We sell alignment benches for fibre optics and microscopes, and customers want a finer last adjustment than our micrometer tables give. Please design a single-axis piezo positioning stage that we can build and sell with our own controller.

1. Travel: 60 µm, horizontal, in closed loop, at up to 20 mm/s with 1 kg on the table. It must also work against a steady 50 N along the travel, either way.
2. Precision: hold position within 5 nm under a steady load. With the loop open, yield no more than 0.08 µm/N along the travel. First resonance at least 1,000 Hz with 100 g aboard. Pitch and yaw at most 2 arcseconds over the travel.
3. Room: 90 mm wide, 110 mm long with the cable's exit, 18 mm high. Mass 300 g at most, without cable.
4. Bench: four M4 cap screws on a 70 mm square, driven from above.
5. Customers' mounts: six M4 threads in two rows 50 mm apart, pitch 25 mm; six M3 in two rows 32 mm apart, pitch 16 mm; all 6 mm deep.
6. Controller, 2 m away: -30 to 150 V at 0.5 A through a three-pin 7 mm push-pull plug, and a capacitive displacement input with a size 00 triaxial plug. It holds all the electronics.
7. Safety: under 60 V at the unplugged pins after 5 s. A 20 N tug on the cable must not reach the joints inside.
8. Surroundings: 20 ± 2 °C, up to 80% humidity, some dust, under voltage for weeks. 100 million full strokes without grease or adjustment.
9. Volume and cost: 300 a year, at a works cost of 1,500 euros or less without the controller.
10. Means: a precision shop with milling, turning, grinding, sheet metal, welding, printing, moulding and heat treatment, and the usual suppliers of castings, springs, sensors and actuators. It has no wire erosion; that would be bought outside by the hour.

**Design reasoning**

The controller settles that a piezo stack moves the table. What is open is how 60 µm gets there. A stack strains about 1.55 µm per millimetre between -30 and 150 V. An 18 mm stack with a 3:1 lever would give 84 µm and be easy to house. But a lever divides stiffness by its ratio squared: with 6.5 mm square ceramic of about 43 GPa, 43,000 × 42.25 / 18 / 9 = 11.2 N/µm. That is 0.089 µm/N before the lever's own hinges bend, and the brief allows 0.08. So the stack pushes directly. At 54 mm long it has 34 N/µm and 84 µm of free stroke.

Tip, table and frame give way too, and I reckon that 75 µm are left. The 60 µm lie in the middle of these, from -12 to 132 V, with 7 µm to spare at each end. Two things use that reserve. I estimate 0.069 µm/N for the whole stage, so 50 N takes 3.5 µm. The aluminium outgrows the stack by about 1.2 µm/K, so 2 K takes 2.4 µm. Together that is 5.9 µm, which fits. A low-expansion link could cancel the drift, but the reserve covers it, so the cost aim decides against one.

**Fifty-four millimetres of ceramic in an eighty-millimetre body**

Counterbores for M4 heads on a 70 mm square reach 39 mm from the centre line, so the body is 80 mm square. A solid 90 mm aluminium block would weigh about 360 g, and a solid 80 mm one 288 g, so mass keeps the body small and rules out steel.

From rear to front the length goes to 10.5 mm of rear rail, a 1.5 mm seat plate, the 59 mm actuator, 1 mm of tip, 1 mm of contact pad, a 4.5 mm thrust wall, a 0.15 mm gap and 2.35 mm of front wall. The table itself is only 59 mm long. With the thrust wall at its front edge, the stack would shrink to 46 mm and the open-loop stroke to 64 µm, which leaves 2 µm at each end. So the table gets a nose, 21 mm wide, that reaches forward under a tongue of the frame.

Height follows from the actuator, Ø11 on an axis 8 mm above the base: 0.5 mm of clearance and a 2 mm roof above it put the table's face at 16 mm.

Ceramic under steady voltage suffers from humidity, so I buy the stack welded into a stainless bellows.

**Leaves without a wire machine**

Crossed rollers would bring friction and grease, which don't suit 5 nm or 100 million strokes. Elastic leaves have neither. The classic way is to cut frame, leaves and table from one block by wire. That means outside machine hours for each body, and one bad leaf scraps it all. Milling the same block fails, because a cutter thin enough for a 0.5 mm slit can't reach through 15 mm. So frame, table and two hinges are milled separately from 7075-T6, and all grow alike with warmth. Each hinge has two leaves, a bar screwed to the table and two feet screwed to the frame.

A leaf is 0.75 mm thick, 10 mm high and 11.5 mm long, with R1.5 roots. Even if only the 8.5 mm between the roots bent, full stroke would give 3 × 71,700 × 0.75 × 0.06 / 8.5² = 134 MPa. The alloy yields at 503 MPa, and the swing of ±67 MPa is far below its fatigue strength of about 160 MPa. Four leaves take about 1.6 N/µm, 5% of the stack's stiffness. Unlike leaves would yaw the table, so each flank is held to ±0.012 mm and hinges are paired within 0.02 mm.

**Keeping the tip pressed**

The stack can only push. With 1 kg, a dead stop at 20 mm/s rings with v√(km) = 0.02 × √(14.5 million × 1.1) = 80 N, or 160 N if start and stop fall in step. With 50 N pulling as well, the contact needs more than 210 N.

Offsetting the leaves could supply it, but 280 N at 1.6 N/µm means 175 µm. By the same formula that is 391 MPa before the stroke adds 134, which is past yield. So two coil springs lie beside the actuator: 2 × 32 N/mm × 4.4 mm = 280 N, and 70 N of contact remain. Each stands on a brass sleeve drawn tight to the frame's rear tongue, so nothing needs setting.

The tip is hardened 420 with a 60 mm crown, on a flat pad of the same steel. A tilt of 8 mrad moves the contact 0.5 mm, half of the 6.5 / 6 = 1.1 mm at which one edge of the stack would go into tension.

If someone pulls the table, the nose meets the frame after 0.15 mm, at 280 + 1,660 × 0.15 = 530 N. The seat plate is ground for each actuator to set that gap.

**What the probe sees**

The capacitive probe faces the table's front edge across 0.2 mm, so 0.05 mm is left at the stop. The rear rail has more metal but takes the thrust, and a probe there would move with it. I put the probe in the front rail, which carries neither thrust nor preload. I estimate that its nest still moves 0.0006 µm/N, so a change of 50 N shifts the table by 30 nm unseen. I accept that; 5 nm is asked under a steady load.

One sleeve carries drive cores and probe lead. A rubber bush grips it in a small block on the rear face. All wires stay in the frame, the probe's lead in a groove round the left side, so nothing drags on the table. A 330 kΩ resistor in the drive plug discharges the 9.2 µF stack: 150 × e^(-5/3.04) = 29 V after 5 s.

At 300 a year no tooling pays. The structural pieces are milled, round ones turned, the springs coiled, and the cover and seat cut by laser. Actuator, probe, plugs and screws are bought.

**Building it upside down**

Pad and hinges go onto the table, and the table goes into the frame on the hinges' feet. The left feet locate it; the right ones float 0.6 mm, so that no leaf is strained. Actuator and springs follow. The feet are tightened only with the stack held at -12 V, so the leaves are straight at zero. Then come probe, cable block, cover and plugs. A hinge can be replaced, since it is held by screws and threadlocker alone.

**Against the brief**

- Travel: 75 µm open loop by estimate; 60 µm closed loop to be tested.
- Speed: 9.2 µF × 2.4 V/µm × 20,000 µm/s = 0.44 A of the 0.5 A at the nominal capacitance, with little room; to be tested. The actuator must be ordered with at most 0.5 / (2.4 × 20,000) = 10.4 µF at full swing.
- 1 kg and 50 N: met by calculation, with 70 N of contact left.
- 5 nm: to be tested at constant temperature. Between table edge and clamp, 2.7 mm of aluminium outgrow 2.5 mm of probe by about 20 nm/K, so the controller must correct for temperature.
- Yield: 0.069 µm/N estimated, with little room; to be tested.
- Resonance: over 1,100 Hz estimated with 100 g; to be tested.
- Pitch and yaw: 1 and 0.6 arcseconds estimated; to be tested.
- Size: 80 × 95 × 16 mm with the bush's tail, within 90 × 110 × 18 mm; met.
- Mass: about 263 g estimated; to be weighed.
- Bench screws (four M4 on a 70 mm square, from above), mount threads (six M4 at 50 × 25 mm, six M3 at 32 × 16 mm, 6 mm deep), controller voltage (-30 to 150 V) and plugs (7 mm three-pin, size 00 triaxial): met.
- Reach of 2 m: missed. About 0.12 m of the probe's 2 m lead lies inside the stage, so a longer one must be ordered.
- Discharge: 29 V after 5 s, under the 60 V allowed; met.
- Cable tug: to be tested.
- Humidity and dust: the actuator is sealed and a cover shuts the underside, but the slit round the table stays open; to be tested.
- Life: the leaves meet it by calculation; the actuator and the dry contact at its tip are to be tested.
- Cost: not costed; bought parts and machining must be priced against the 1,500 euros before release. Milling without outside erosion, catalogue screws and no low-expansion link serve it.

The weak spots are the uncompensated drift, the screwed hinge joints that one block wouldn't have, and the lack of a brake: without power the springs bring the table back.

design.py (build123d, millimetres) builds the pieces and their assembly, and ends with product, the parts list, where each made piece names the folder of its shop programs. Its other words: bodies: what moves as one, the first standing still; joins: how the copies of a body hold; joints: a tree, each at 0 in the pose drawn; springs: their two ends; cables: drawn only; order: each copy with the way it comes from, and how far; show: about six seconds of the product at work; flexes: a piece that bends as the hinge; carries: the load of its use; yearly: how many are made in a year; spec: the ratings, loads, sizes and flows of such a product; drives: what moves each axis; tools: tool points with their payload; tolerances: datums, sizes and fits that matter, by piece. Part 1 of 2:

FILE: design.py
"""Single-axis direct-drive piezo flexure stage, 80 mm, 60 um of travel."""
import math

from build123d import *


# Travel: a stack of 54 mm gives 84 um from -30 to 150 V. Stack, tip, nose and frame give way by a ninth of it against bellows and leaves:
# 75 um in open loop. The 60 um under control lie in the middle of these, from -12 to 132 V, with 7 um to spare at each end.
# The aluminium outgrows the stack by 1.2 um/K at the table: one zero holds from 14 to 26 C, and beyond that the controller's offset shifts it.
# Along the travel the table yields 0.069 um/N and rings at 1860 Hz, up and down at 1610 Hz; the probe's nest moves 0.0006 um/N.
TRAVEL = 0.06
AXIS_Z = 8  # actuator, probe and the middle of the leaves lie at one height

# Holes and fits
THREADS = {2: (1.6, 0.4), 3: (2.5, 0.5), 4: (3.3, 0.7)}  # thread: tap drill, pitch
M2_CLEAR, M2_WIDE, M2_CBORE, M2_TAP, M2_DRILL = 2.2, 2.6, 4.2, 4, 5.2
FIT = 0.04  # play of a round piece in its seat
LEAD_IN, POCKET_R = 0.3, 1.5

# Frame
SIDE, FRAME_H, CORNER, EDGE = 80, 15.5, 2, 0.2
RELIEF_W, RELIEF_H = 60, 1.5
PAD_R = 2
BOLT_PITCH, CBORE_D = 70, 8  # for ISO 4762 M4 cap screws
BOLT_D, CBORE_DEPTH = 4.5, 9.5
SLIT = 0.5  # frame and table are milled apart, for want of wire EDM
START_D, START_X, START_Y = 1.3, 31.6, 25.1
SPARE_PITCH, SPARE_Y = 11, 31.5  # two M2 holes in the rear tongue, for the user's earth lead or cable clip
SIGHT_D, SIGHT_Y = 3.5, 25.5  # hole in the right side, through which a hinge's foot shows on its seat
SIGHT_DEPTH = 1.4
ROOF_Z = 14  # ceiling over the actuator

# Table
TABLE_W, TABLE_L, TABLE_H, TABLE_R = 61.5, 59, 16, 3
TABLE_Z = 2  # underside
NOTCH_W, NOTCH_DEPTH, NOTCH_R = 26, 5, 2.5
HORN_R = 0.5  # corners at the mouth of each notch
DECK_W, DECK_INSET, SCALLOP_R = 60, 0.5, 3  # the raised mounting face
LOAD_HOLES = {4: (50, 25, 4.6), 3: (32, 16, 3.5)}  # thread: between the rows, pitch in a row, countersink
LOAD_TAP, LOAD_DRILL = 6, 8.2
CHANNEL_W, CHANNEL_R = 12, 2.5
NOSE_W, NOSE_WALL, NOSE_R = 21, 4.5, 2  # takes the thrust, under the front tongue
STOP_GAP = 0.15  # overload stop: the nose meets the frame under a pull of 530 N, before the table meets the probe
NOSE_Z = ROOF_Z - SLIT

# Flexure hinges: for want of wire EDM, the two leaves of each side are one piece with the bar that joins them, screwed on from below
HINGE_Y, LEAF_OUT, LEAF_SHOWN, LEAF_SLOT_W = 20.4, 34.5, 5.5, 1.5
LEAF_T, LEAF_L, LEAF_H, LEAF_ROOT = 0.75, 11.5, 10, 32.7  # straight at 0; 0.4 N/um each; 115 MPa at full stroke, 290 at the stop
# Unlike leaves would turn the table as it travels: the two hinges of a stage are paired, to within 0.02 in the leaves' thickness
LEAF_BAND = 0.012  # plus or minus, on each flank
LEAF_ROOM_W, LEAF_ROOM_R, LEAF_GAP = 3.2, 0.4, 0.3
FOOT_W, FOOT_PITCH, FOOT_Z0, FOOT_Z1, BAR_SCREW_Y = 5.6, 9, 4, 9, 12
POST_W, POST_T, POST_CHAMFER, POST_ROOM_L, POST_ROOM_R = 4, 3.6, 0.8, 5, 1.6
# Each bar fits the width of its slot in the table, and the left feet that of their pockets in the frame. The right feet float across
# the travel and all four along it, by more than the 0.23 that fits and pitches add up to, so that no leaf is strained
FOOT_FIT, FOOT_FLOAT = 0.1, 0.6
FOOT_L = FOOT_PITCH + FOOT_W
BAR_L = 2 * HINGE_Y + FOOT_L
HINGE_X = LEAF_ROOT - LEAF_L / 2
FOOT_X = (LEAF_L + FOOT_W) / 2
HINGE_Z0, HINGE_Z1 = AXIS_Z - LEAF_H / 2, AXIS_Z + LEAF_H / 2
HINGE_ROOM_Z = HINGE_Z1 + LEAF_GAP

# Actuator seat: a plate between the actuator's flange and the rear rail, ground to the thickness that leaves STOP_GAP
SEAT_W, SEAT_T, SEAT_R, SEAT_PLAY, SEAT_WALL_Y = 10, 1.5, 0.5, 0.1, 29.5
SEAT_Z0, SEAT_Z1 = 2.5, ROOF_Z - SEAT_PLAY
SEAT_NOTCH_W, SEAT_NOTCH_Z = 4.2, 5.1  # clocks the actuator by its feedthroughs
BASE_SCREW_L, BASE_SCREW_HOLE_D, BASE_SPOTFACE = 12, 2.1, 1  # the close hole centres the actuator
BASE_Y = SEAT_WALL_Y - SEAT_T

# Sealed actuator, measured forward from its flange
STACK_W, STACK_L = 6.5, 54
CASE_D, CASE_WALL, FLANGE_D, FLANGE_T, BASE_T = 10, 0.1, 11, 1, 2
HEAD_L, HEAD_T = 10, 3
FOLDS, FOLD_PITCH, FOLD_DEPTH, FOLD_D = 21, 2, 0.5, 10.8  # a soft bellows, round at crests and roots
SPIGOT_D, SPIGOT_L, BASE_TAP = 4, 1.3, 3
PIN_D, PIN_L, PIN_PITCH, BEAD_D = 0.5, 2, 2.4, 1.4
ACTUATOR_L = BASE_T + STACK_L + HEAD_T

# Tip and contact pad: 8 mrad of tilt move the contact 0.5 off the axis, half of what keeps the whole stack in compression
BUTTON_D, TIP_T, TIP_R, PAD_T, STEM_D, STEM_L = 6, 1, 60, 1, 3, 2
HEAD_Y = BASE_Y - ACTUATOR_L
CHANNEL_END = HEAD_Y - TIP_T - PAD_T
NOSE_END = CHANNEL_END - NOSE_WALL

# Preload: a spring on each side of the actuator presses the table back onto the tip. It stands on the head of a sleeve that is screwed
# tight to the rear tongue, so the frame's rails carry none of it. 2 x 32 N/mm x 4.4 mm = 280 N at 0; 190 N are left at 60 C and -30 V
SPRING_PITCH, SPRING_D, SPRING_WIRE, SPRING_COILS, SPRING_FREE, SPRING_L = 19, 7, 1.4, 7, 20.4, 16
SPRING_WALL, SPRING_PLAY, SPRING_ROOM_Z, SPRING_RELIEF_L = 3.5, 0.5, 12, 4
SLEEVE_D, SLEEVE_HEAD_T, SLEEVE_FLATS, SLEEVE_TAP, SLEEVE_DRILL = 3.8, 1.5, 6, 8, 9.2
PRELOAD_SCREW_L, PRELOAD_CBORE_DEPTH = 20, 2.2  # long enough to enter the sleeve while the spring is still free
TONGUE_Y = TABLE_L / 2 - NOTCH_DEPTH + SLIT
SPRING_END = TONGUE_Y - SLIT - SPRING_WALL
SPRING_Y = SPRING_END - SPRING_L
SLEEVE_L = TONGUE_Y - SPRING_Y

# Capacitive probe and its clamp, in the front rail, which takes neither thrust nor preload
PROBE_X, PROBE_GAP, PROBE_D, PROBE_L = -21, 0.2, 8, 7
ELECTRODE_D, GUARD_D, RING_GAP = 3.4, 6.4, 0.1
OUTLET_AT, OUTLET_ANGLE, LEAD_D = 5.8, 135, 1
NEST_END, BAY_Y0, BAY_Y1, BAY_Z, WELL_END, WELL_Z = -38.3, -35.2, -28.5, 7.5, -37, 6
SADDLE_L, SADDLE_T, SADDLE_PITCH, SADDLE_Y = 16, 4, 12, -32.2
SADDLE_GAP, SADDLE_PLAY, SADDLE_EAR_Z, SADDLE_BELLY = 0.4, 0.2, 4.8, 8
PROBE_Y = -TABLE_L / 2 - PROBE_GAP

# Wire duct, earth point and the groove for the probe's lead, in the frame's underside
DUCT_X0, DUCT_X1, DUCT_Y, DUCT_W, DUCT_Z, EXIT_W = -12, 17, 35, 5, 5, 6
GROOVE_W, GROOVE_Z, GROOVE_X, GROOVE_CORNER, GROOVE_R = 1.5, 2.7, -32.8, 7, 5
GROOVE_Y = OUTLET_AT - PROBE_Y
WIRE_Z, EARTH_X = 4.2, 14
LUG_D, LUG_T, LUG_L, BARREL_D, BARREL_L = 4.4, 0.5, 7, 1.6, 3
WASHER_D, WASHER_T = 4.5, 0.3

# Cable block
BLOCK_W, BLOCK_L, BLOCK_TOP, BLOCK_CHAMFER = 25, 10, 15, 1
CABLE_D, CABLE_Z = 2.2, 6.5
BLOCK_SCREW_PITCH, BLOCK_SCREW_Z, BLOCK_CBORE_DEPTH = 19, 12, 5
DOWEL_D, DOWEL_L, DOWEL_PITCH, DOWEL_Z, DOWEL_DRILL = 2, 6, 9, 12.5, 4.2
DOWEL_DEPTH = DOWEL_L / 2 + LEAD_IN
# The right dowel locates the block in a reamed hole; the left one only keeps it level, in a slot that takes up 0.3 of pitch either way
DOWEL_SLOT_W, DOWEL_SLOT_L = DOWEL_D + FIT, 2.6
CLAMP_W, CLAMP_SLOT_W, CLAMP_PITCH, CLAMP_SCREW_Y, CLAMP_CBORE_DEPTH = 16, 16.2, 10, 7, 2.2
GRIP_D, GRIP_L, ROOM_H = 4, 5, 4
BUSH_D, BUSH_COLLAR_D, BUSH_COLLAR_T, BUSH_TAIL_D, BUSH_TAIL_L = 4.4, 5.4, 1, 3, 5

# Bottom cover: its edges show in the relief, with a gap beside each pad
COVER_W, COVER_ARM, COVER_T = 79.6, 57.5, 1
COVER_R, COVER_TIP_R = 2, 0.5
# A dust cover: it is aluminium like the frame, and is screwed to the rear rail only beside the pads, where the thrust hardly moves it
COVER_SCREWS = [(side * x, y) for x, y in ((13.5, -37), (36.5, -9), (36.5, 9), (24.5, 32.2)) for side in (1, -1)]
COVER_HOLE_D, CSK_D, COVER_MOUTH_D, COVER_SCREW_L = 2.4, 3.5, 2.8, 4  # for JCIS 10-70 M2 countersunk screws

# Plugs at the far end of the cable
DRIVE_NUT, DRIVE_PLUG = [(5, 8), (9, 8)], [(7, 4), (11.5, 13), (7, 6)]  # (diameter, length) from the cable's end forward
SENSOR_PLUG = [(3, 7), (5.5, 5), (6.4, 9), (4.4, 7)]
DRIVE_SOCKET, SENSOR_SOCKET, PIN_SETBACK, GUARD_SLEEVE_D = (5, 5.5), (3.4, 5), 2, 2.2
PLUG_ROOM_D, PLUG_ROOM_L, CONTACT_R, CUP_D, CUP_L, DRIVE_LEAD_D = 5.6, 14, 1.25, 0.9, 2.5, 1.8
RESISTOR_D, RESISTOR_L, RESISTOR_LEG = 2.3, 6.3, 1  # DIN 0207
PLUG_Y, DRIVE_PLUG_X, SENSOR_PLUG_X = 75, -106, -94

LOW = (Align.CENTER, Align.CENTER, Align.MIN)
HIGH = (Align.CENTER, Align.CENTER, Align.MAX)
HINGE_ROWS = (HINGE_Y, -HINGE_Y)
HINGES = [(side, y) for side in (1, -1) for y in HINGE_ROWS]
OUTER_FEET = [Location((side * (HINGE_X + FOOT_X), y), 90 + 90 * side) for side, y in HINGES]
INNER_FEET = [Location((side * (HINGE_X - FOOT_X), y), 90 - 90 * side) for side, y in HINGES]
START_HOLES = [(START_X, 0), (0, START_Y), (-START_X, 0), (0, -START_Y)]


def pair(pitch, y, x=0):
    """Two places, a pitch apart along x."""
    return [(x + pitch / 2, y), (x - pitch / 2, y)]


def foot_holes():
    """In a hinge's two feet, from the rear forward."""
    return [(FOOT_X, y + way * FOOT_PITCH / 2) for y in HINGE_ROWS for way in (1, -1)]


def bar_holes():
    """In a hinge's bar, clear of the table's M3 holes."""
    end = HINGE_Y + FOOT_PITCH / 2
    return [(-FOOT_X, y) for y in (end, BAR_SCREW_Y, -BAR_SCREW_Y, -end)]


def hinge_screws(holes):
    """Where these holes of both hinges lie in the stage."""
    return [(side * (HINGE_X + x), y) for side in (1, -1) for x, y in holes]


def load_holes(d):
    rows, pitch, _ = LOAD_HOLES[d]
    return [place for k in (1, 0, -1) for place in pair(rows, k * pitch)]


def below(z):
    """A plane at height z that faces down, with x as in the product and y reversed."""
    return Plane((0, 0, z), x_dir=(1, 0, 0), z_dir=(0, 0, -1))


def across(y):
    """A plane across the travel that faces the front; its y is the height."""
    return Plane.XZ.offset(-y)


def round_corners(sketch, where, radius):
    """Fillets the corners of a sketch that lie at the given (|x|, |y|)."""
    fillet([v for v in sketch.vertices() if math.dist((abs(v.X), abs(v.Y)), where) < 0.01], radius)


def tapped_hole(d=2, tapped=M2_TAP, drilled=M2_DRILL, mouth=None):
    """The room of a blind tapped hole, from z = 0 down."""
    core = THREADS[d][0] / 2
    point = core / math.tan(math.radians(59))
    rim = [(mouth / 2, 0), (d / 2, (d - mouth) / 2)] if mouth else [(d / 2, 0)]
    with BuildPart() as hole:
        with BuildSketch(Plane.XZ):
            Polygon((0, 0), *rim, (d / 2, -tapped), (core, -tapped), (core, -drilled), (0, -drilled - point), align=None)
        revolve(axis=Axis.Z)
    return hole.part


def drilled_hole(d, depth):
    """The room of a drilled hole with its point, from z = 0 down."""
    with BuildPart() as hole:
        with BuildSketch(Plane.XZ):
            Polygon((0, 0), (d / 2, 0), (d / 2, -depth), (0, -depth - d / 2 / math.tan(math.radians(59))), align=None)
        revolve(axis=Axis.Z)
    return hole.part


def dowel_hole():
    """The room of a reamed ISO 2338 dowel hole, from z = 0 down."""
    r, depth = DOWEL_D / 2, DOWEL_DEPTH
    with BuildPart() as hole:
        with BuildSketch(Plane.XZ):
            Polygon((0, 0), (r + LEAD_IN, 0), (r, -LEAD_IN), (r, -depth), (r - 0.1, -depth), (r - 0.1, -DOWEL_DRILL), (0, -DOWEL_DRILL - 0.55), align=None)
        revolve(axis=Axis.Z)
    return hole.part


def body_outline():
    with BuildSketch() as s:
        Rectangle(SIDE, SIDE)
        chamfer(s.vertices(), CORNER)
    return s.sketch


def notched_outline(width, grow, horn_r):
    """The table from above, with a notch in each end; grow moves the line outward."""
    length, notch = TABLE_L + 2 * grow, NOTCH_W - 2 * grow
    with BuildSketch() as s:
        RectangleRounded(width, length, TABLE_R + grow)
        with Locations((0, length / 2), (0, -length / 2)):
            RectangleRounded(notch, 2 * NOTCH_DEPTH, NOTCH_R - grow, mode=Mode.SUBTRACT)
        round_corners(s, (notch / 2, length / 2), horn_r)
    return s.sketch


def table_outline(grow=0):
    return notched_outline(TABLE_W + 2 * grow, grow, HORN_R + grow)


def lower_outline(grow=0):
    """The table under the front tongue: the nose stands in place of the front notch."""
    front, end = TABLE_L / 2 + grow, NOSE_END - min(grow, STOP_GAP)
    with BuildSketch() as s:
        add(table_outline(grow))
        with Locations((0, -front)):
            Rectangle(NOTCH_W + 2 * NOTCH_R, 2 * NOTCH_DEPTH, align=(Align.CENTER, Align.MIN))
        with Locations((0, end)):
            Rectangle(NOSE_W + 2 * grow, -end, align=(Align.CENTER, Align.MIN))
        round_corners(s, (NOSE_W / 2 + grow, front), NOTCH_R - grow)
        round_corners(s, (NOSE_W / 2 + grow, -end), NOSE_R + grow)
    return s.sketch


def deck_outline():
    with BuildSketch() as s:
        add(notched_outline(DECK_W, -DECK_INSET, HORN_R))
        with GridLocations(DECK_W, 2 * HINGE_Y, 2, 2):
            Circle(SCALLOP_R, mode=Mode.SUBTRACT)
    return s.sketch


def cover_outline():
    """A square with its corners cut out round the frame's pads."""
    with BuildSketch() as s:
        RectangleRounded(COVER_W, COVER_ARM, COVER_TIP_R)
        RectangleRounded(COVER_ARM, COVER_W, COVER_TIP_R)
        round_corners(s, (COVER_ARM / 2, COVER_ARM / 2), COVER_R)
    return s.sketch


def pads_outline():
    """The four corner pads, run out past the frame's sides."""
    size = (SIDE - RELIEF_W) / 2 + PAD_R
    with BuildSketch() as s:
        with GridLocations(RELIEF_W + size, RELIEF_W + size, 2, 2):
            RectangleRounded(size, size, PAD_R)
    return s.sketch


def pocket(x0, x1, y0, y1, radius=POCKET_R):
    with BuildSketch() as s:
        with Locations(((x0 + x1) / 2, (y0 + y1) / 2)):
            RectangleRounded(x1 - x0, y1 - y0, radius)
    return s.sketch


def hinge_pocket(place, length, play):
    with BuildSketch() as s:
        with Locations(place):
            SlotOverall(length, FOOT_W + play, rotation=90)
    return s.sketch


def foot_pockets():
    """In the frame: the left pair locates the guide across the travel."""
    return [hinge_pocket((side * (HINGE_X + FOOT_X), y), FOOT_L + FOOT_FLOAT, FOOT_FIT if side < 0 else FOOT_FLOAT) for side, y in HINGES]


def bar_slots():
    """In the table."""
    return [hinge_pocket(place, BAR_L + 2 * FOOT_FIT, FOOT_FIT) for place in pair(2 * (HINGE_X - FOOT_X), 0)]


def lead_in(outline, z):
    """The room of the chamfer round a pocket's mouth, in a face at height z that looks down."""
    with BuildPart() as mouth:
        with BuildSketch(Plane.XY.offset(z)):
            add(outline)
            offset(amount=LEAD_IN)
        extrude(amount=LEAD_IN, taper=45)
    return mouth.part


def leaf_room(reach=LEAF_L + FOOT_W / 2):
    """Room for a hinge's post and for its leaf, which lies toward +x, as far as reach from the foot's middle."""
    back, side = FOOT_W / 2 - POST_T - LEAF_GAP, POST_W / 2 + LEAF_GAP
    with BuildSketch() as s:
        add(pocket(back, back + POST_ROOM_L, -side, side, POST_ROOM_R))
        Rectangle(reach, LEAF_ROOM_W, align=(Align.MIN, Align.CENTER))
        corners = [v for v in s.vertices() if 0 < v.X < back + POST_ROOM_L and abs(abs(v.Y) - LEAF_ROOM_W / 2) < 0.01]
        fillet(corners, LEAF_ROOM_R)
    return s.sketch


def leaf_slots():
    """The four slots in which the leaves' top edges stand."""
    with BuildSketch() as s:
        with GridLocations(2 * LEAF_OUT - LEAF_SHOWN, 2 * HINGE_Y, 2, 2):
            SlotOverall(LEAF_SHOWN + LEAF_SLOT_W - LEAF_T, LEAF_SLOT_W)
    return s.sketch


def actuator_room():
    """In the rear tongue. Its end wall takes the seat, which the round corners guide onto the flat between them."""
    half = SEAT_W / 2 + SEAT_PLAY + CHANNEL_R
    return pocket(-half, half, TONGUE_Y - 2 * CHANNEL_R, SEAT_WALL_Y, CHANNEL_R)


def frame_pockets():
    """The small pockets in the frame's rails: outline and ceiling of each."""
    nest, bay = (PROBE_D + FIT) / 2, SADDLE_L / 2 + SADDLE_PLAY
    return {
        "wire duct": (pocket(DUCT_X0, DUCT_X1, DUCT_Y - DUCT_W / 2, DUCT_Y + DUCT_W / 2), DUCT_Z),
        "wire exit": (pocket(-EXIT_W / 2, EXIT_W / 2, TONGUE_Y, SIDE / 2 + 2 * POCKET_R), DUCT_Z),
        "probe clamp bay": (pocket(PROBE_X - bay, PROBE_X + bay, BAY_Y0, BAY_Y1), BAY_Z),
        "well for the probe's lead": (pocket(PROBE_X - bay, PROBE_X, WELL_END, SADDLE_Y), WELL_Z),
        "probe nest": (pocket(PROBE_X - nest, PROBE_X + nest, NEST_END, BAY_Y1), AXIS_Z + PROBE_D / 2),
    }


def groove_line():
    """The way of the probe's lead from the duct to the well, round the left side of the window."""
    x, y = GROOVE_X + GROOVE_CORNER, GROOVE_Y - GROOVE_CORNER
    with BuildLine() as way:
        FilletPolyline((DUCT_X0 + GROOVE_W, GROOVE_Y), (x, GROOVE_Y), (GROOVE_X, y), (GROOVE_X, -y), (x, -GROOVE_Y), radius=GROOVE_R)
    return way.wire()


def lead_groove():
    with BuildSketch() as s:
        SlotArc(groove_line(), GROOVE_W)
    return s.sketch


def frame_taps():
    """The frame's blind M2 holes from below, by the height of the face in which they start."""
    return {RELIEF_H: COVER_SCREWS, DUCT_Z: [(EARTH_X, DUCT_Y)], BAY_Z: pair(SADDLE_PITCH, SADDLE_Y, PROBE_X), FOOT_Z1: hinge_screws(foot_holes())}


def spring_rooms():
    """In the table: a bay in which spring and sleeve lie at their free length, and a wider end that leaves the springs a flat seat."""
    half = (SPRING_PITCH + SPRING_D) / 2
    front = SPRING_END - SPRING_FREE - SLEEVE_HEAD_T - POCKET_R - SPRING_PLAY
    return [pocket(-half - SPRING_PLAY, half + SPRING_PLAY, front, SPRING_END),
            pocket(-half - POCKET_R, half + POCKET_R, SPRING_END - SPRING_RELIEF_L, SPRING_END)]


def channel_outline():
    return pocket(-CHANNEL_W / 2, CHANNEL_W / 2, CHANNEL_END, TABLE_L / 2, CHANNEL_R)


def cable_room():
    """Where the cores fan out, between the frame's rear face and the bush."""
    return pocket(-EXIT_W / 2, EXIT_W / 2, -2 * POCKET_R, BLOCK_L - GRIP_L)


def make_frame():
    with BuildPart() as frame:
        extrude(body_outline(), FRAME_H)
        chamfer(frame.edges().group_by(Axis.Z)[-1], EDGE)
        # relief between the corner pads
        with BuildSketch():
            Rectangle(SIDE, SIDE)
            add(pads_outline(), mode=Mode.SUBTRACT)
        extrude(amount=RELIEF_H, mode=Mode.SUBTRACT)
        # window for the table
        extrude(table_outline(SLIT), FRAME_H, mode=Mode.SUBTRACT)
        extrude(lower_outline(SLIT), ROOF_Z, mode=Mode.SUBTRACT)
        # pockets for the hinges' feet
        for outline in foot_pockets():
            extrude(outline, FOOT_Z1, mode=Mode.SUBTRACT)
            add(lead_in(outline, RELIEF_H), mode=Mode.SUBTRACT)
        with BuildSketch():
            with Locations(*OUTER_FEET):
                add(leaf_room())
        extrude(amount=HINGE_ROOM_Z, mode=Mode.SUBTRACT)
        extrude(leaf_slots(), FRAME_H, mode=Mode.SUBTRACT)
        # rooms for actuator, probe and wires
        for outline, ceiling in [(actuator_room(), ROOF_Z), *frame_pockets().values(), (lead_groove(), GROOVE_Z)]:
            extrude(outline, ceiling, dir=(0, 0, 1), mode=Mode.SUBTRACT)
        # holes from the top
        with Locations((0, 0, FRAME_H)):
            with GridLocations(BOLT_PITCH, BOLT_PITCH, 2, 2):
                CounterBoreHole(BOLT_D / 2, CBORE_D / 2, CBORE_DEPTH)
            with Locations(*START_HOLES):
                Hole(START_D / 2)
            with Locations(*pair(SPARE_PITCH, SPARE_Y)):
                add(tapped_hole(mouth=2 + 2 * EDGE), mode=Mode.SUBTRACT)
        # hole in the right side
        with Locations(Plane.YZ.offset(SIDE / 2).location * Pos(SIGHT_Y, AXIS_Z)):
            add(drilled_hole(SIGHT_D, SIGHT_DEPTH), mode=Mode.SUBTRACT)
        # M2 holes from below
        for z, places in frame_taps().items():
            with Locations(*[Pos(x, y) * below(z).location for x, y in places]):
                add(tapped_hole(mouth=COVER_MOUTH_D if places is COVER_SCREWS else None), mode=Mode.SUBTRACT)
        # rear face: cable block, and under it the screws of actuator and springs
        rear = lambda places: [Pos(x, SIDE / 2, z) * Rot(-90, 0, 0) for x, z in places]
        with Locations(*rear(pair(BLOCK_SCREW_PITCH, BLOCK_SCREW_Z))):
            add(tapped_hole(), mode=Mode.SUBTRACT)
        with Locations(*rear(pair(DOWEL_PITCH, DOWEL_Z))):
            add(dowel_hole(), mode=Mode.SUBTRACT)
        with Locations(*rear([(0, AXIS_Z)])):
            CounterBoreHole(BASE_SCREW_HOLE_D / 2, M2_CBORE / 2, BASE_SPOTFACE, SIDE / 2 - BASE_Y)
        with Locations(*rear(pair(SPRING_PITCH, AXIS_Z))):
            CounterBoreHole(M2_CLEAR / 2, M2_CBORE / 2, PRELOAD_CBORE_DEPTH, SIDE / 2 - SPRING_END)
    return frame.part


def make_table():
    with BuildPart() as table:
        with BuildSketch(Plane.XY.offset(TABLE_Z)):
            add(lower_outline())
        extrude(amount=NOSE_Z - TABLE_Z)
        with BuildSketch(Plane.XY.offset(NOSE_Z)):
            add(table_outline())
        extrude(amount=FRAME_H - NOSE_Z)
        with BuildSketch(Plane.XY.offset(FRAME_H)):
            add(deck_outline())
        extrude(amount=TABLE_H - FRAME_H)
        extrude(channel_outline(), ROOF_Z, mode=Mode.SUBTRACT)
        # bay of the preload springs, and holes that clear their sleeves
        for outline in spring_rooms():
            extrude(outline, SPRING_ROOM_Z, mode=Mode.SUBTRACT)
        with BuildSketch(across(TABLE_L / 2)):
            with Locations(*pair(SPRING_PITCH, AXIS_Z)):
                Circle(SLEEVE_D / 2 + SPRING_PLAY)
        extrude(amount=TABLE_L / 2 - SPRING_END, mode=Mode.SUBTRACT)
        # slots for the hinges' bars
        for outline in bar_slots():
            extrude(outline, FOOT_Z1, mode=Mode.SUBTRACT)
            add(lead_in(outline, TABLE_Z), mode=Mode.SUBTRACT)
        with BuildSketch():
            with Locations(*INNER_FEET):
                add(leaf_room())
        extrude(amount=HINGE_ROOM_Z, mode=Mode.SUBTRACT)
        extrude(leaf_slots(), TABLE_H, mode=Mode.SUBTRACT)
        with Locations(*[Pos(x, y) * below(FOOT_Z1).location for x, y in hinge_screws(bar_holes())]):
            add(tapped_hole(), mode=Mode.SUBTRACT)
        # M4 and M3 holes for the load
        for d, (_, _, mouth) in LOAD_HOLES.items():
            with Locations(*[(x, y, TABLE_H) for x, y in load_holes(d)]):
                add(tapped_hole(d, LOAD_TAP, LOAD_DRILL, mouth), mode=Mode.SUBTRACT)
        # seat of the contact pad
        with Locations(across(NOSE_END).location * Pos(0, AXIS_Z)):
            Hole(STEM_D / 2, NOSE_WALL + 1)
    return table.part


def hinge_outline():
    """The bar, two feet and the two leaves between them, with round roots."""
    with BuildSketch() as s:
        with Locations((-FOOT_X, 0)):
            SlotOverall(BAR_L, FOOT_W, rotation=90)
        with Locations(*[(0, y) for y in HINGE_ROWS]):
            Rectangle(2 * FOOT_X, LEAF_T)
            with Locations((FOOT_X, 0)):
                SlotOverall(FOOT_L, FOOT_W, rotation=90)
        for way in (1, -1):
            round_corners(s, (LEAF_L / 2, HINGE_Y + way * LEAF_T / 2), POCKET_R)
    return s.sketch


def posts_outline():
    """Round both posts of a leaf, above the faces on which bar and foot seat."""
    with BuildSketch() as s:
        Rectangle(LEAF_L + 2 * POST_T, POST_W)
        chamfer(s.vertices(), POST_CHAMFER)
    return s.sketch


def crest_outline():
    """The part of the leaf that rises to the frame's top."""
    with BuildSketch() as s:
        with Locations((LEAF_OUT - LEAF_SHOWN / 2 - HINGE_X, 0)):
            SlotOverall(LEAF_SHOWN, LEAF_T)
    return s.sketch


def toe_chamfer():
    """The lead-in round the end of a foot."""
    with BuildPart() as ring:
        with BuildSketch(Plane.XZ):
            Polygon((FOOT_W / 2 - 2 * LEAD_IN, LEAD_IN), (FOOT_W / 2 + LEAD_IN, -2 * LEAD_IN), (FOOT_W / 2 + LEAD_IN, LEAD_IN), align=None)
        revolve(axis=Axis.Z, revolution_arc=180)
    return ring.part


def hinge_toes():
    """The round ends of the feet and the bar: the middle of each, and the way along y in which it points."""
    bar = bar_holes()
    return [*zip(foot_holes(), (1, -1, 1, -1)), (bar[0], 1), (bar[-1], -1)]


def make_flexure_hinge():
    """The feet lie toward +x, the bar toward -x."""
    rows = [(0, y) for y in HINGE_ROWS]
    with BuildPart() as hinge:
        with BuildSketch(Plane.XY.offset(HINGE_Z0)):
            add(hinge_outline())
        extrude(amount=LEAF_H)
        # bar and feet are thin where the screws pass; posts between these carry the leaves
        with BuildSketch(Plane.XY.offset(HINGE_Z0)):
            Rectangle(3 * FOOT_X, 2 * BAR_L)
            with Locations(*rows):
                Rectangle(3 * FOOT_X, POST_W, mode=Mode.SUBTRACT)
        extrude(amount=FOOT_Z0 - HINGE_Z0, mode=Mode.SUBTRACT)
        with BuildSketch(Plane.XY.offset(FOOT_Z1)):
            Rectangle(3 * FOOT_X, 2 * BAR_L)
            with Locations(*rows):
                add(posts_outline(), mode=Mode.SUBTRACT)
        extrude(amount=LEAF_H, mode=Mode.SUBTRACT)
        with BuildSketch(Plane.XY.offset(HINGE_Z1)):
            with Locations(*rows):
                add(crest_outline())
        extrude(amount=FRAME_H - HINGE_Z1)
        for holes, d in ((bar_holes(), M2_CLEAR), (foot_holes(), M2_WIDE)):
            with Locations(*holes):
                Hole(d / 2)
        with Locations(*[Location((x, y, FOOT_Z1), 90 - 90 * way) for (x, y), way in hinge_toes()]):
            add(toe_chamfer(), mode=Mode.SUBTRACT)
    return hinge.part


def seat_outline():
    """About the actuator's axis, with a notch below for the feedthroughs."""
    with BuildSketch() as s:
        add(pocket(-SEAT_W / 2, SEAT_W / 2, SEAT_Z0 - AXIS_Z, SEAT_Z1 - AXIS_Z, SEAT_R))
        add(pocket(-SEAT_NOTCH_W / 2, SEAT_NOTCH_W / 2, -AXIS_Z, SEAT_NOTCH_Z - AXIS_Z, SEAT_R), mode=Mode.SUBTRACT)
    return s.sketch


def make_actuator_seat():
    """The face that lies on the frame is z = 0."""
    with BuildPart() as seat:
        extrude(seat_outline(), SEAT_T)
        with Locations((0, 0, SEAT_T)):
            CounterSinkHole(SPIGOT_D / 2, SPIGOT_D / 2 + LEAD_IN, counter_sink_angle=90)
    return seat.part


def make_actuator_case():
    """Flanged base with its tapped spigot, bellows and two glass feedthroughs; the flange's rear face is z = 0."""
    start = ACTUATOR_L - HEAD_L - FOLDS * FOLD_PITCH
    slope = 2 * math.atan(2 * FOLD_DEPTH / FOLD_PITCH)  # of a fold's flank, where the arcs of root and crest meet

    def bellows(inset):
        root, crest = FOLD_D / 2 - FOLD_DEPTH - inset, FOLD_D / 2 - inset
        flank, rise = (FOLD_D - FOLD_DEPTH) / 2 - inset * math.cos(slope), FOLD_PITCH / 4 + inset * math.sin(slope)
        with BuildSketch(Plane.XZ) as half:
            with BuildLine():
                Polyline((root, start), (root, BASE_T), (0, BASE_T), (0, ACTUATOR_L - HEAD_L), (root, ACTUATOR_L - HEAD_L))
                for k in range(FOLDS):
                    z = start + k * FOLD_PITCH
                    TangentArc((root, z), (flank, z + rise), tangent=(0, 1))
                    ThreePointArc((flank, z + rise), (crest, z + FOLD_PITCH / 2), (flank, z + FOLD_PITCH - rise))
                    TangentArc((root, z + FOLD_PITCH), (flank, z + FOLD_PITCH - rise), tangent=(0, -1))
            make_face()
        return half.sketch

    with BuildPart() as case:
        revolve(bellows(0), Axis.Z)
        Cylinder(CASE_D / 2, start, align=LOW)
        Cylinder(FLANGE_D / 2, FLANGE_T, align=LOW)
        revolve(bellows(CASE_WALL), Axis.Z, mode=Mode.SUBTRACT)
        Cylinder((SPIGOT_D - FIT) / 2, SPIGOT_L, align=HIGH)
        chamfer(case.edges().sort_by(Axis.Z)[0], LEAD_IN)
        with Locations((0, 0, -SPIGOT_L)):
            Cylinder(1, BASE_TAP, align=LOW, mode=Mode.SUBTRACT)
        with Locations(*pair(PIN_PITCH, WIRE_Z - AXIS_Z)):
            Cylinder(BEAD_D / 2, LEAD_IN, align=HIGH)
            Cylinder(PIN_D / 2, PIN_L, align=HIGH)
    return case.part


def make_piezo_stack():
    with BuildPart() as stack:
        with Locations((0, 0, BASE_T)):
            Box(STACK_W, STACK_W, STACK_L, align=LOW)
    return stack.part


def make_actuator_head():
    """The end piece that the stack pushes out, with its axial hole."""
    with BuildPart() as head:
        with Locations((0, 0, ACTUATOR_L - HEAD_L)):
            Cylinder(CASE_D / 2, HEAD_L, align=LOW)
            chamfer(head.edges().sort_by(Axis.Z)[-1], LEAD_IN)
            Cylinder(FOLD_D / 2 - FOLD_DEPTH - CASE_WALL, HEAD_L - HEAD_T, align=LOW, mode=Mode.SUBTRACT)
        with Locations((0, 0, ACTUATOR_L - HEAD_T + 1)):
            Torus(CASE_D / 2 + EDGE, 2 * EDGE, mode=Mode.SUBTRACT)  # weld groove
        with Locations((0, 0, ACTUATOR_L)):
            CounterSinkHole(STEM_D / 2, STEM_D / 2 + LEAD_IN, STEM_L + LEAD_IN, 90)
    return head.part


def button(thickness, crown=None):
    """A hardened button that stands on z = 0, with its stem below."""
    with BuildPart() as piece:
        Cylinder(BUTTON_D / 2, thickness, align=LOW)
        if crown:
            with Locations((0, 0, thickness - crown)):
                Sphere(crown, mode=Mode.INTERSECT)
        Cylinder((STEM_D - FIT) / 2, STEM_L, align=HIGH)
        chamfer(piece.edges().sort_by(Axis.Z)[0], LEAD_IN)
    return piece.part


def make_tip():
    return button(TIP_T, TIP_R)


def make_contact_pad():
    return button(PAD_T)


def make_preload_spring():
    """At its fitted length, with closed and ground ends."""
    with BuildPart() as spring:
        Cylinder(SPRING_D / 2, SPRING_L, align=LOW)
        Hole(SPRING_D / 2 - SPRING_WIRE)
    return spring.part


def make_spring_sleeve():
    """The spring stands on z = 0; the tapped end seats on the frame."""
    with BuildPart() as sleeve:
        Cylinder(SLEEVE_D / 2, SLEEVE_L, align=LOW)
        chamfer(sleeve.edges().sort_by(Axis.Z)[-1], LEAD_IN)
        Cylinder(SPRING_D / 2, SLEEVE_HEAD_T, align=HIGH)
        Box(SLEEVE_FLATS, 2 * SPRING_D, 3 * SLEEVE_L, mode=Mode.INTERSECT)  # flats for a gripper
        with Locations((0, 0, SLEEVE_L)):
            add(tapped_hole(2, SLEEVE_TAP, SLEEVE_DRILL, 2 + 2 * EDGE), mode=Mode.SUBTRACT)
    return sleeve.part


def make_probe():
    """Electrode, guard ring and shell are fused in glass and lapped together; the sensing face is z = 0, and the lead leaves toward +x."""
    with BuildPart() as probe:
        Cylinder(PROBE_D / 2, PROBE_L, align=LOW)
        chamfer(probe.edges().sort_by(Axis.Z)[-1], LEAD_IN)
        with BuildSketch():
            for d in (GUARD_D, ELECTRODE_D):
                Circle(d / 2 + RING_GAP)
                Circle(d / 2, mode=Mode.SUBTRACT)
        extrude(amount=LEAD_IN, mode=Mode.SUBTRACT)
        with Locations(Plane.YZ.offset(ELECTRODE_D / 2).location * Pos(0, OUTLET_AT)):
            Cylinder(LEAD_D / 2, PROBE_D, align=LOW, mode=Mode.SUBTRACT)
    return probe.part


def saddle_outline():
    """The probe clamp from the front; it stops short of the frame, so that its screws squeeze the probe."""
    top = BAY_Z - SADDLE_GAP
    with BuildSketch() as s:
        with Locations((0, top)):
            Rectangle(SADDLE_L, top - SADDLE_EAR_Z, align=(Align.CENTER, Align.MAX))
            Rectangle(SADDLE_BELLY, top - TABLE_Z, align=(Align.CENTER, Align.MAX))
        with Locations((0, AXIS_Z)):
            Circle(PROBE_D / 2, mode=Mode.SUBTRACT)
    return s.sketch


def make_probe_clamp():
    with BuildPart() as clamp:
        with BuildSketch(Plane.XZ):
            add(saddle_outline())
        extrude(amount=SADDLE_T / 2, both=True)
        with Locations(*pair(SADDLE_PITCH, 0)):
            Hole(M2_CLEAR / 2)
    return clamp.part


def block_outline():
    """The cable block from the front."""
    with BuildSketch() as s:
        with Locations((0, RELIEF_H)):
            Rectangle(BLOCK_W, BLOCK_TOP - RELIEF_H, align=(Align.CENTER, Align.MIN))
        chamfer(s.vertices().group_by(Axis.Y)[-1], BLOCK_CHAMFER)
    return s.sketch


def dowel_slot():
    """In the cable block, from the front; it lies along the line of the two dowels."""
    with BuildSketch() as s:
        with Locations((-DOWEL_PITCH / 2, DOWEL_Z)):
            SlotOverall(DOWEL_SLOT_L, DOWEL_SLOT_W)
    return s.sketch


def make_cable_block():
    """The face that lies on the frame is y = 0."""
    with BuildPart() as block:
        with BuildSketch(Plane.XZ):
            add(block_outline())
        extrude(amount=-BLOCK_L)
        with Locations((0, BLOCK_L / 2, CABLE_Z)):
            Box(CLAMP_SLOT_W, BLOCK_L, CABLE_Z, align=HIGH, mode=Mode.SUBTRACT)
            Cylinder(GRIP_D / 2, BLOCK_L, rotation=(90, 0, 0), mode=Mode.SUBTRACT)
        extrude(cable_room(), CABLE_Z + ROOM_H, mode=Mode.SUBTRACT)
        with Locations(*[Pos(x, BLOCK_L, z) * Rot(-90, 0, 0) for x, z in pair(BLOCK_SCREW_PITCH, BLOCK_SCREW_Z)]):
            CounterBoreHole(M2_CLEAR / 2, M2_CBORE / 2, BLOCK_CBORE_DEPTH)
        # hole and slot for the dowels, each with a lead-in
        with Locations(Plane.XZ), Locations((DOWEL_PITCH / 2, DOWEL_Z)):
            add(dowel_hole(), mode=Mode.SUBTRACT)
        with BuildSketch(Plane.XZ):
            add(dowel_slot())
        extrude(amount=-DOWEL_DEPTH, mode=Mode.SUBTRACT)
        chamfer(block.edges(Select.LAST).group_by(Axis.Y)[0], LEAD_IN)
        with Locations(below(CABLE_Z)), Locations(*pair(CLAMP_PITCH, -CLAMP_SCREW_Y)):
            add(tapped_hole(), mode=Mode.SUBTRACT)
    return block.part


def make_cable_clamp():
    """Shuts the block from below, and squeezes the bush onto the cable."""
    with BuildPart() as clamp:
        with Locations((0, BLOCK_L / 2, RELIEF_H)):
            Box(CLAMP_W, BLOCK_L, CABLE_Z - RELIEF_H, align=LOW)
        chamfer(clamp.edges().filter_by(Axis.Y).group_by(Axis.Z)[-1], LEAD_IN)
        with Locations(Plane.XZ.location * Pos(0, CABLE_Z)):
            Hole(GRIP_D / 2)
        with BuildSketch(Plane.XY.offset(CABLE_Z - ROOM_H)):
            add(cable_room())
        extrude(amount=CABLE_Z, mode=Mode.SUBTRACT)
        with Locations(below(RELIEF_H)), Locations(*pair(CLAMP_PITCH, -CLAMP_SCREW_Y)):
            CounterBoreHole(M2_CLEAR / 2, M2_CBORE / 2, CLAMP_CBORE_DEPTH)
    return clamp.part


def make_cable_bush():
    """The block's rear face is z = 0."""
    with BuildPart() as bush:
        Cone(BUSH_COLLAR_D / 2, BUSH_TAIL_D / 2, BUSH_TAIL_L, align=LOW)
        Cylinder(BUSH_D / 2, GRIP_L, align=HIGH)
        with Locations((0, 0, -GRIP_L)):
            Cylinder(BUSH_COLLAR_D / 2, BUSH_COLLAR_T, align=HIGH)
        Hole(CABLE_D / 2)
    return bush.part


def make_bottom_cover():
    """Its outer face is z = 0."""
    with BuildPart() as cover:
        extrude(cover_outline(), COVER_T)
        with Locations(*[Pos(x, y) * below(0).location for x, y in COVER_SCREWS]):
            CounterSinkHole(COVER_HOLE_D / 2, CSK_D / 2, counter_sink_angle=90)
    return cover.part


def make_earth_lug():
    with BuildPart() as lug:
        with BuildSketch():
            Circle(LUG_D / 2)
            Rectangle(LUG_L, BARREL_D, align=(Align.MAX, Align.CENTER))
            Circle(M2_CLEAR / 2, mode=Mode.SUBTRACT)
        extrude(amount=LUG_T)
        with BuildSketch(Plane.YZ.offset(-LUG_L)):
            with Locations((0, BARREL_D / 2 + LUG_T / 5)):
                Circle(BARREL_D / 2)
                Circle(BARREL_D / 4, mode=Mode.SUBTRACT)
        extrude(amount=BARREL_L)
    return lug.part


def make_earth_washer():
    """DIN 6797 A, M2."""
    with BuildPart() as washer:
        with BuildSketch():
            Circle(WASHER_D / 2)
            Circle(M2_CLEAR / 2, mode=Mode.SUBTRACT)
            with PolarLocations(WASHER_D / 2, 6):
                Rectangle(1.2, 0.7, mode=Mode.SUBTRACT)
        extrude(amount=WASHER_T)
    return washer.part


def length_of(steps):
    return sum(length for _, length in steps)


def barrel(steps):
    """Round steps, one on the other from z = 0 up."""
    with BuildPart() as body:
        for k, (d, length) in enumerate(steps):
            with Locations((0, 0, length_of(steps[:k]))):
                Cylinder(d / 2, length, align=LOW)
    return body.part


def plug(steps, socket, pins):
    """A keyed push-pull plug, whose pins end behind its rim, out of a finger's reach."""
    (nose_d, nose_l), (socket_d, socket_l) = steps[-1], socket
    with BuildPart() as body:
        add(barrel(steps))
        with Locations((0, 0, length_of(steps))):
            Hole(socket_d / 2, socket_l)
            with Locations((0, nose_d / 2)):
                Box(1, 0.8, nose_l, align=HIGH)  # key
            with Locations((0, 0, -socket_l)), PolarLocations(CONTACT_R if pins > 1 else 0, pins):
                Cylinder(PIN_D / 2, socket_l - PIN_SETBACK, align=LOW)
    return body.part


def make_drive_plug():
    """Its threaded tail is hollow, with a solder cup behind each pin."""
    with BuildPart() as body:
        add(plug(DRIVE_PLUG, DRIVE_SOCKET, 3))
        Cylinder(PLUG_ROOM_D / 2, PLUG_ROOM_L, align=LOW, mode=Mode.SUBTRACT)
        with Locations((0, 0, PLUG_ROOM_L)), PolarLocations(CONTACT_R, 3):
            Cylinder(CUP_D / 2, CUP_L, align=HIGH)
    return body.part


def make_drive_plug_nut():
    """Collet nut and bend relief; the face that meets the plug's grip is z = 0."""
    tail_d, tail_l = DRIVE_PLUG[0]
    with BuildPart() as nut:
        with Locations((0, 0, -length_of(DRIVE_NUT))):
            add(barrel(DRIVE_NUT))
        Hole(tail_d / 2, tail_l + 1)
        Hole(DRIVE_LEAD_D / 2)
    return nut.part


def make_bleed_resistor():
    """It stands on the first solder cup, at z = 0; its other leg is bent back to the second, toward +x."""
    span, end = 2 * CONTACT_R * math.sin(math.radians(60)), -RESISTOR_L - 2 * RESISTOR_LEG
    with BuildPart() as resistor:
        with BuildLine(Plane.XZ):
            Line((0, 0), (0, end))
            ThreePointArc((0, end), (span / 2, end - span / 2), (span, end))
            Line((span, end), (span, 0))
        with BuildSketch():
            Circle(PIN_D / 2)
        sweep()
        with Locations((0, 0, -RESISTOR_LEG)):
            Cylinder(RESISTOR_D / 2, RESISTOR_L, align=HIGH)
    return resistor.part


def make_sensor_plug():
    """Triaxial: pin, guard sleeve and earthed shell."""
    socket_l = SENSOR_SOCKET[1]
    with BuildPart() as body:
        add(plug(SENSOR_PLUG, SENSOR_SOCKET, 1))
        with BuildSketch(Plane.XY.offset(length_of(SENSOR_PLUG) - socket_l)):
            Circle(GUARD_SLEEVE_D / 2)
            Circle(GUARD_SLEEVE_D / 2 - LEAD_IN, mode=Mode.SUBTRACT)
        extrude(amount=socket_l - PIN_SETBACK / 2)
    return body.part


def make_cap_screw(length):
    """ISO 4762 M2."""
    with BuildPart() as screw:
        Cylinder(1.9, 2, align=LOW)
        Cylinder(1, length, align=HIGH)
        chamfer([screw.edges().sort_by(Axis.Z)[k] for k in (0, -1)], EDGE)
        with BuildSketch(Plane.XY.offset(2)):
            RegularPolygon(0.75, 6, major_radius=False)
        extrude(amount=-1.1, mode=Mode.SUBTRACT)
    return screw.part


def make_cover_screw():
    """JCIS 10-70 M2, countersunk, with a cross recess."""
    with BuildPart() as screw:
        Cone(1, CSK_D / 2, CSK_D / 2 - 1, align=HIGH)
        Cylinder(1, COVER_SCREW_L, align=HIGH)
        chamfer(screw.edges().sort_by(Axis.Z)[0], EDGE)
        with PolarLocations(0, 2, angular_range=180):
            Box(1.8, 0.45, 0.6, align=HIGH, mode=Mode.SUBTRACT)
    return screw.part


def make_dowel():
    """ISO 2338 h8: a slip fit, shut in between frame and block."""
    with BuildPart() as dowel:
        Cylinder(DOWEL_D / 2, DOWEL_L, align=LOW)
        chamfer(dowel.edges().filter_by(GeomType.CIRCLE), EDGE)
    return dowel.part

FORWARD, REARWARD, DOWNWARD = Rot(90, 0, 0), Rot(-90, 0, 0), Rot(180, 0, 0)
ACTUATOR = Pos(0, BASE_Y, AXIS_Z) * FORWARD
PROBE = Pos(PROBE_X, PROBE_Y, AXIS_Z) * FORWARD * Rot(0, 0, -OUTLET_ANGLE)
SPRINGS = [Pos(x, SPRING_Y, z) * REARWARD for x, z in pair(SPRING_PITCH, AXIS_Z)]
DRIVE_PLUG_Z, SENSOR_PLUG_Z = (max(d for d, _ in steps) / 2 for steps in (DRIVE_PLUG, SENSOR_PLUG))
NUT = Pos(DRIVE_PLUG_X, PLUG_Y - length_of(DRIVE_NUT), DRIVE_PLUG_Z) * FORWARD
PLUG = NUT * Pos(0, 0, -DRIVE_PLUG[0][1])
REAR = SIDE / 2

if __name__ == "__main__":
    hinge, dowel, cover_screw = make_flexure_hinge(), make_dowel(), make_cover_screw()
    spring, sleeve, preload_screw = make_preload_spring(), make_spring_sleeve(), make_cap_screw(PRELOAD_SCREW_L)
    screw_4, screw_6, screw_8 = make_cap_screw(4), make_cap_screw(6), make_cap_screw(8)
    assembly = Compound(children=[
        Location() * make_frame(),  # Frame-1
        Location() * make_table(),  # Table-1
        *[Location((side * HINGE_X, 0), 90 - 90 * side) * hinge for side in (1, -1)],  # Flexure hinge
        *[Pos(x, y, FOOT_Z0) * DOWNWARD * screw_8 for x, y in hinge_screws(foot_holes()) + hinge_screws(bar_holes())],  # Hinge screw
        ACTUATOR * make_actuator_case(),  # Actuator case-1
        ACTUATOR * make_piezo_stack(),  # Piezo stack-1
        ACTUATOR * make_actuator_head(),  # Actuator head-1
        ACTUATOR * Pos(0, 0, ACTUATOR_L) * make_tip(),  # Tip-1
        Pos(0, CHANNEL_END, AXIS_Z) * REARWARD * make_contact_pad(),  # Contact pad-1
        Pos(0, SEAT_WALL_Y, AXIS_Z) * FORWARD * make_actuator_seat(),  # Actuator seat-1
        Pos(0, REAR - BASE_SPOTFACE, AXIS_Z) * REARWARD * make_cap_screw(BASE_SCREW_L),  # Actuator screw-1
        *[place * spring for place in SPRINGS],  # Preload spring
        *[place * sleeve for place in SPRINGS],  # Spring sleeve
        *[Pos(x, REAR - PRELOAD_CBORE_DEPTH, z) * REARWARD * preload_screw for x, z in pair(SPRING_PITCH, AXIS_Z)],  # Preload screw
        PROBE * make_probe(),  # Probe-1
        Pos(PROBE_X, SADDLE_Y) * make_probe_clamp(),  # Probe clamp-1
        *[Pos(x, y, SADDLE_EAR_Z) * DOWNWARD * screw_6 for x, y in pair(SADDLE_PITCH, SADDLE_Y, PROBE_X)],  # Probe clamp screw
        Pos(EARTH_X, DUCT_Y, DUCT_Z) * DOWNWARD * make_earth_lug(),  # Earth lug-1
        Pos(EARTH_X, DUCT_Y, DUCT_Z - LUG_T) * DOWNWARD * make_earth_washer(),  # Earth washer-1
        Pos(EARTH_X, DUCT_Y, DUCT_Z - LUG_T - WASHER_T) * DOWNWARD * screw_4,  # Earth screw-1
        Pos(0, REAR) * make_cable_block(),  # Cable block-1
        *[Pos(x, REAR - DOWEL_L / 2, z) * REARWARD * dowel for x, z in pair(DOWEL_PITCH, DOWEL_Z)],  # Dowel
        *[Pos(x, REAR + BLOCK_L - BLOCK_CBORE_DEPTH, z) * REARWARD * screw_8 for x, z in pair(BLOCK_SCREW_PITCH, BLOCK_SCREW_Z)],  # Block screw
        Pos(0, REAR + BLOCK_L, CABLE_Z) * REARWARD * make_cable_bush(),  # Cable bush-1
        Pos(0, REAR) * make_cable_clamp(),  # Cable clamp-1
        *[Pos(x, y, RELIEF_H + CLAMP_CBORE_DEPTH) * DOWNWARD * screw_6 for x, y in pair(CLAMP_PITCH, REAR + CLAMP_SCREW_Y)],  # Cable clamp screw
        Pos(0, 0, RELIEF_H - COVER_T) * make_bottom_cover(),  # Bottom cover-1
        *[Pos(x, y, RELIEF_H - COVER_T) * DOWNWARD * cover_screw for x, y in COVER_SCREWS],  # Cover screw
        PLUG * make_drive_plug(),  # Drive plug-1
        PLUG * Pos(CONTACT_R, 0, PLUG_ROOM_L - CUP_L) * Rot(0, 0, 150) * make_bleed_resistor(),  # Bleed resistor-1
        NUT * make_drive_plug_nut(),  # Drive plug nut-1
        Pos(SENSOR_PLUG_X, PLUG_Y, SENSOR_PLUG_Z) * FORWARD * make_sensor_plug(),  # Sensor plug-1
    ])


def copies(name, last, first=1):
    return [f"{name}-{k}" for k in range(first, last + 1)]


def wire(d, finish, *points):
    return {"d": d, "finish": finish, "through": [["frame", list(at), list(way)] for at, way in points]}


def into_duct(side, y, z):
    """A wire's way from the cable's end, under the actuator's screw, through the frame's rear wall and round into the duct."""
    return [((side * 0.5, FAN_Y, CABLE_Z), FRONT), ((side * FAN_X, y + FAN_R, z), FRONT), ((side * (FAN_X + FAN_R), y, z), (side, 0, 0))]


def along_groove():
    """The probe's lead, from the duct to the well."""
    edges = groove_line().order_edges()
    places = [(edge @ t, edge % t) for edge, t in [*((edge, 0) for edge in edges[1:]), (edges[-1], 0.6)]]
    return [((DUCT_X0, GROOVE_Y, LEAD_Z), LEFT), *(((at.X, at.Y, LEAD_Z), way) for at, way in places)]


def outlet(radius):
    """A point in the probe's side outlet."""
    return (PROBE * Pos(radius, 0, OUTLET_AT)).position


def made(material, finish, name):
    return {"folder": name.lower().replace(" ", "_"), "material": material, "finish": finish}


ACTUATOR_NAME = "sealed piezo stack actuator 11 x 59, preloaded by its bellows, M2 in the base, -30 to 150 V, 84 um, 9.2 uF"
DOWN, BACK, FRONT = [0, 0, -1], [0, 1, 0], [0, -1, 0]
LEFT, RIGHT = [-1, 0, 0], [1, 0, 0]
CORE_D = 0.5
JACKET = "#66686b plastic"
FAN_X, FAN_R = 2.2, 3.2  # where the side wires pass the frame's rear wall, and their bend into the duct
CABLE_RUN = [((3, 110, 7.5), (0.03, 1, 0.02)), ((3.6, 148, 8), (0.03, 1, 0)), ((5.6, 189, 6.5), (0.05, 1, -0.08)),
             ((-22, 228, 2), LEFT), ((-56, 195, CABLE_D / 2), (-0.4, -1, 0)), ((-86, 118, CABLE_D / 2), (-0.4, -1, 0))]
BARREL_Z = DUCT_Z - BARREL_D / 2 - LUG_T / 5
LEAD_Z = (RELIEF_H + GROOVE_Z) / 2
INTO_PROBE = [-math.cos(math.radians(OUTLET_ANGLE)), 0, math.sin(math.radians(OUTLET_ANGLE))]
FAN_Y = REAR + BLOCK_L - GRIP_L - BUSH_COLLAR_T

product = {
    "name": "Single-axis direct-drive piezo flexure stage, 80 mm",
    "yearly": 300,
    "pieces": {
        **{name: made(material, finish, name) for name, material, finish in [
            ("Frame", "aluminium 7075-T6", "anodised aluminium"),
            ("Table", "aluminium 7075-T6", "anodised aluminium"),
            ("Flexure hinge", "aluminium 7075-T6", "aluminium"),
            ("Tip", "stainless steel 420", "stainless steel"),
            ("Contact pad", "stainless steel 420", "stainless steel"),
            ("Actuator seat", "stainless steel 430", "stainless steel"),
            ("Preload spring", "spring steel", "blackened steel"),
            ("Spring sleeve", "brass C360", "brass"),
            ("Probe clamp", "aluminium 7075-T6", "aluminium"),
            ("Cable block", "aluminium 6061-T6", "grey anodised aluminium"),
            ("Cable clamp", "aluminium 6061-T6", "grey anodised aluminium"),
            ("Bottom cover", "aluminium 5052-H32", "anodised aluminium")]},
        "Actuator case": {"bought": ACTUATOR_NAME, "material": "stainless steel 304", "finish": "stainless steel", "grams": 2.9,
                          "threads": [{"male": False, "d": 2, "pitch": THREADS[2][1], "from": [0, 0, -SPIGOT_L], "to": [0, 0, BASE_TAP - SPIGOT_L]}]},
        "Piezo stack": {"bought": ACTUATOR_NAME, "material": "ceramic", "finish": "green plastic", "grams": 18},
        "Actuator head": {"bought": ACTUATOR_NAME, "material": "stainless steel 304", "finish": "stainless steel", "grams": 2},
        "Probe": {"bought": "capacitive displacement probe 8 x 7, guarded, glass-insulated, range 0.3 mm, with 2 m of triaxial lead from its side",
                  "material": "stainless steel 304", "finish": "stainless steel", "grams": 2.3},
        "Earth lug": {"bought": "solder ring terminal M2", "material": "copper", "finish": "tin"},
        "Earth washer": {"bought": "toothed lock washer DIN 6797 A, M2", "material": "spring steel", "finish": "zinc steel"},
        "Cable bush": {"bought": "rubber cable bush for 2.2 mm cable", "material": "rubber", "finish": "grey rubber", "grams": 0.2},
        "Drive plug": {"bought": "push-pull plug, 3 shrouded pins, keyed, 200 V 2 A", "material": "brass", "finish": "nickel", "grams": 7,
                       "threads": [{"male": True, "d": DRIVE_PLUG[0][0], "pitch": 0.5, "from": [0, 0, 0], "to": [0, 0, DRIVE_PLUG[0][1]]}]},
        "Drive plug nut": {"bought": "collet nut M7x0.5 with bend relief, for the push-pull plug", "material": "brass", "finish": "nickel", "grams": 3,
                           "threads": [{"male": False, "d": DRIVE_PLUG[0][0], "pitch": 0.5, "from": [0, 0, 0], "to": [0, 0, -DRIVE_PLUG[0][1] - 1]}]},
        "Bleed resistor": {"bought": "metal film resistor 0207, 330 kohm, 0.25 W, 250 V, sleeved", "material": "ceramic", "finish": "blue plastic", "grams": 0.2},
        "Sensor plug": {"bought": "push-pull triaxial plug, size 00, keyed", "material": "brass", "finish": "nickel", "grams": 4},
        "Dowel": {"bought": "ISO2338 2x6"},
        **{name: {"bought": f"ISO4762 M2x{length}", "finish": "stainless steel"} for name, length in [
            ("Hinge screw", 8), ("Actuator screw", BASE_SCREW_L), ("Preload screw", PRELOAD_SCREW_L), ("Probe clamp screw", 6),
            ("Earth screw", 4), ("Block screw", 8), ("Cable clamp screw", 6)]},
        "Cover screw": {"bought": "countersunk precision screw JCIS 10-70 M2x4, cross recess", "material": "stainless steel 304", "finish": "stainless steel",
                        "threads": [{"male": True, "d": 2, "pitch": THREADS[2][1], "from": [0, 0, 1 - CSK_D / 2], "to": [0, 0, -COVER_SCREW_L]}]},
    },
    # The tip only presses on the pad, and the stack and its bellows stretch; tip and head are listed with the table
    "bodies": {"frame": ["Frame-1"], "table": ["Table-1", "Contact pad-1", "Tip-1", "Actuator head-1", *copies("Hinge screw", 16, 9)]},
    "joins": [["Tip-1", "Actuator head-1", "glue"], ["Contact pad-1", "Table-1", "glue"], ["Bleed resistor-1", "Drive plug-1", "solder"]],
    # Both hinges bend alike as the table moves; the joint names the first
    "joints": [{"name": "X", "type": "slide", "on": "frame", "moves": "table", "at": [0, 0, AXIS_Z], "axis": FRONT, "range": [0, TRAVEL], "flexes": "Flexure hinge-1"}],
    "springs": [{"copy": name, "from": ["frame", [x, SPRING_Y, z]], "to": ["table", [x, SPRING_END, z]]}
                for name, (x, z) in zip(copies("Preload spring", 2), pair(SPRING_PITCH, AXIS_Z))],
    # Springs and leaves press the table onto the tip with 280 N at 0 and 380 N at full stroke. With 1 kg on it, a dead start or stop at 20 mm/s
    # rings with 80 N, and both in step with 160 N; with the rated 50 N pulling as well, 70 N of contact are left.
    # Over and above the preload, the stack pushes 400 N with half of its stroke left. At 20 mm/s it draws 0.44 A, and a full stroke takes 3.8 ms.
    "drives": [{"joint": "X", "by": ["Actuator case-1", "Actuator head-1"], "rated": 50, "peak": 400, "speed": 20, "brake": False}],
    "tools": [{"on": "Table-1", "at": [0, 0, TABLE_H], "payload_kg": 1}],
    # Supply: one rail, -30 to 150 V at 0.5 A peak, from the amplifier of the separate controller. The stage holds no board, brake or fan.
    # Actuator: amplifier, drive plug pins 1 and 2, red and white cores, soldered to the two feedthroughs and sleeved.
    # Bleed: 330 kohm across pins 1 and 2, inside the plug, where its 70 mW don't warm the stage; 5 s after unplugging, 150 V have fallen to 29 V.
    # Probe: the controller's sensor input, triaxial plug, the probe's own lead: core to electrode, inner screen to guard ring, and the earthed
    # outer screen from the plug's shell to the probe's shell. That is the sensor's return: the bare nest, hinges and seats join it to the table, its target.
    # Earth: drive plug pin 3, the screen of the drive cores, green wire, lug on the frame. The screened cores and the probe's lead share one grey sleeve.
    # Stop: in the controller, where it cuts the amplifier and discharges the stack; the springs then bring the table back.
    "cables": [
        wire(CABLE_D, JACKET, ((0, FAN_Y, CABLE_Z), BACK), ((0, REAR + BLOCK_L + 2 * BUSH_TAIL_L, CABLE_Z), BACK), *CABLE_RUN),
        wire(DRIVE_LEAD_D, JACKET, CABLE_RUN[-1], ((DRIVE_PLUG_X, PLUG_Y, DRIVE_PLUG_Z), FRONT), (PLUG.position, FRONT)),
        wire(1.2, JACKET, CABLE_RUN[-1], ((SENSOR_PLUG_X, PLUG_Y, SENSOR_PLUG_Z), FRONT)),
        *[wire(CORE_D, colour, ((x / 4, FAN_Y, CABLE_Z - 1.5 * CORE_D), FRONT), ((x / 2, REAR, WIRE_Z), FRONT), ((x, BASE_Y + PIN_L, WIRE_Z), FRONT))
          for (x, _), colour in zip(pair(PIN_PITCH, 0), ("red plastic", "white plastic"))],
        wire(LEAD_D, "brown plastic", *into_duct(-1, GROOVE_Y, BARREL_Z), *along_groove(), (outlet(PROBE_D / 2), INTO_PROBE), (outlet(ELECTRODE_D / 2), INTO_PROBE)),
        wire(CORE_D, "green plastic", *into_duct(1, DUCT_Y, BARREL_Z), ((EARTH_X - LUG_L + 1, DUCT_Y, BARREL_Z), RIGHT)),
    ],
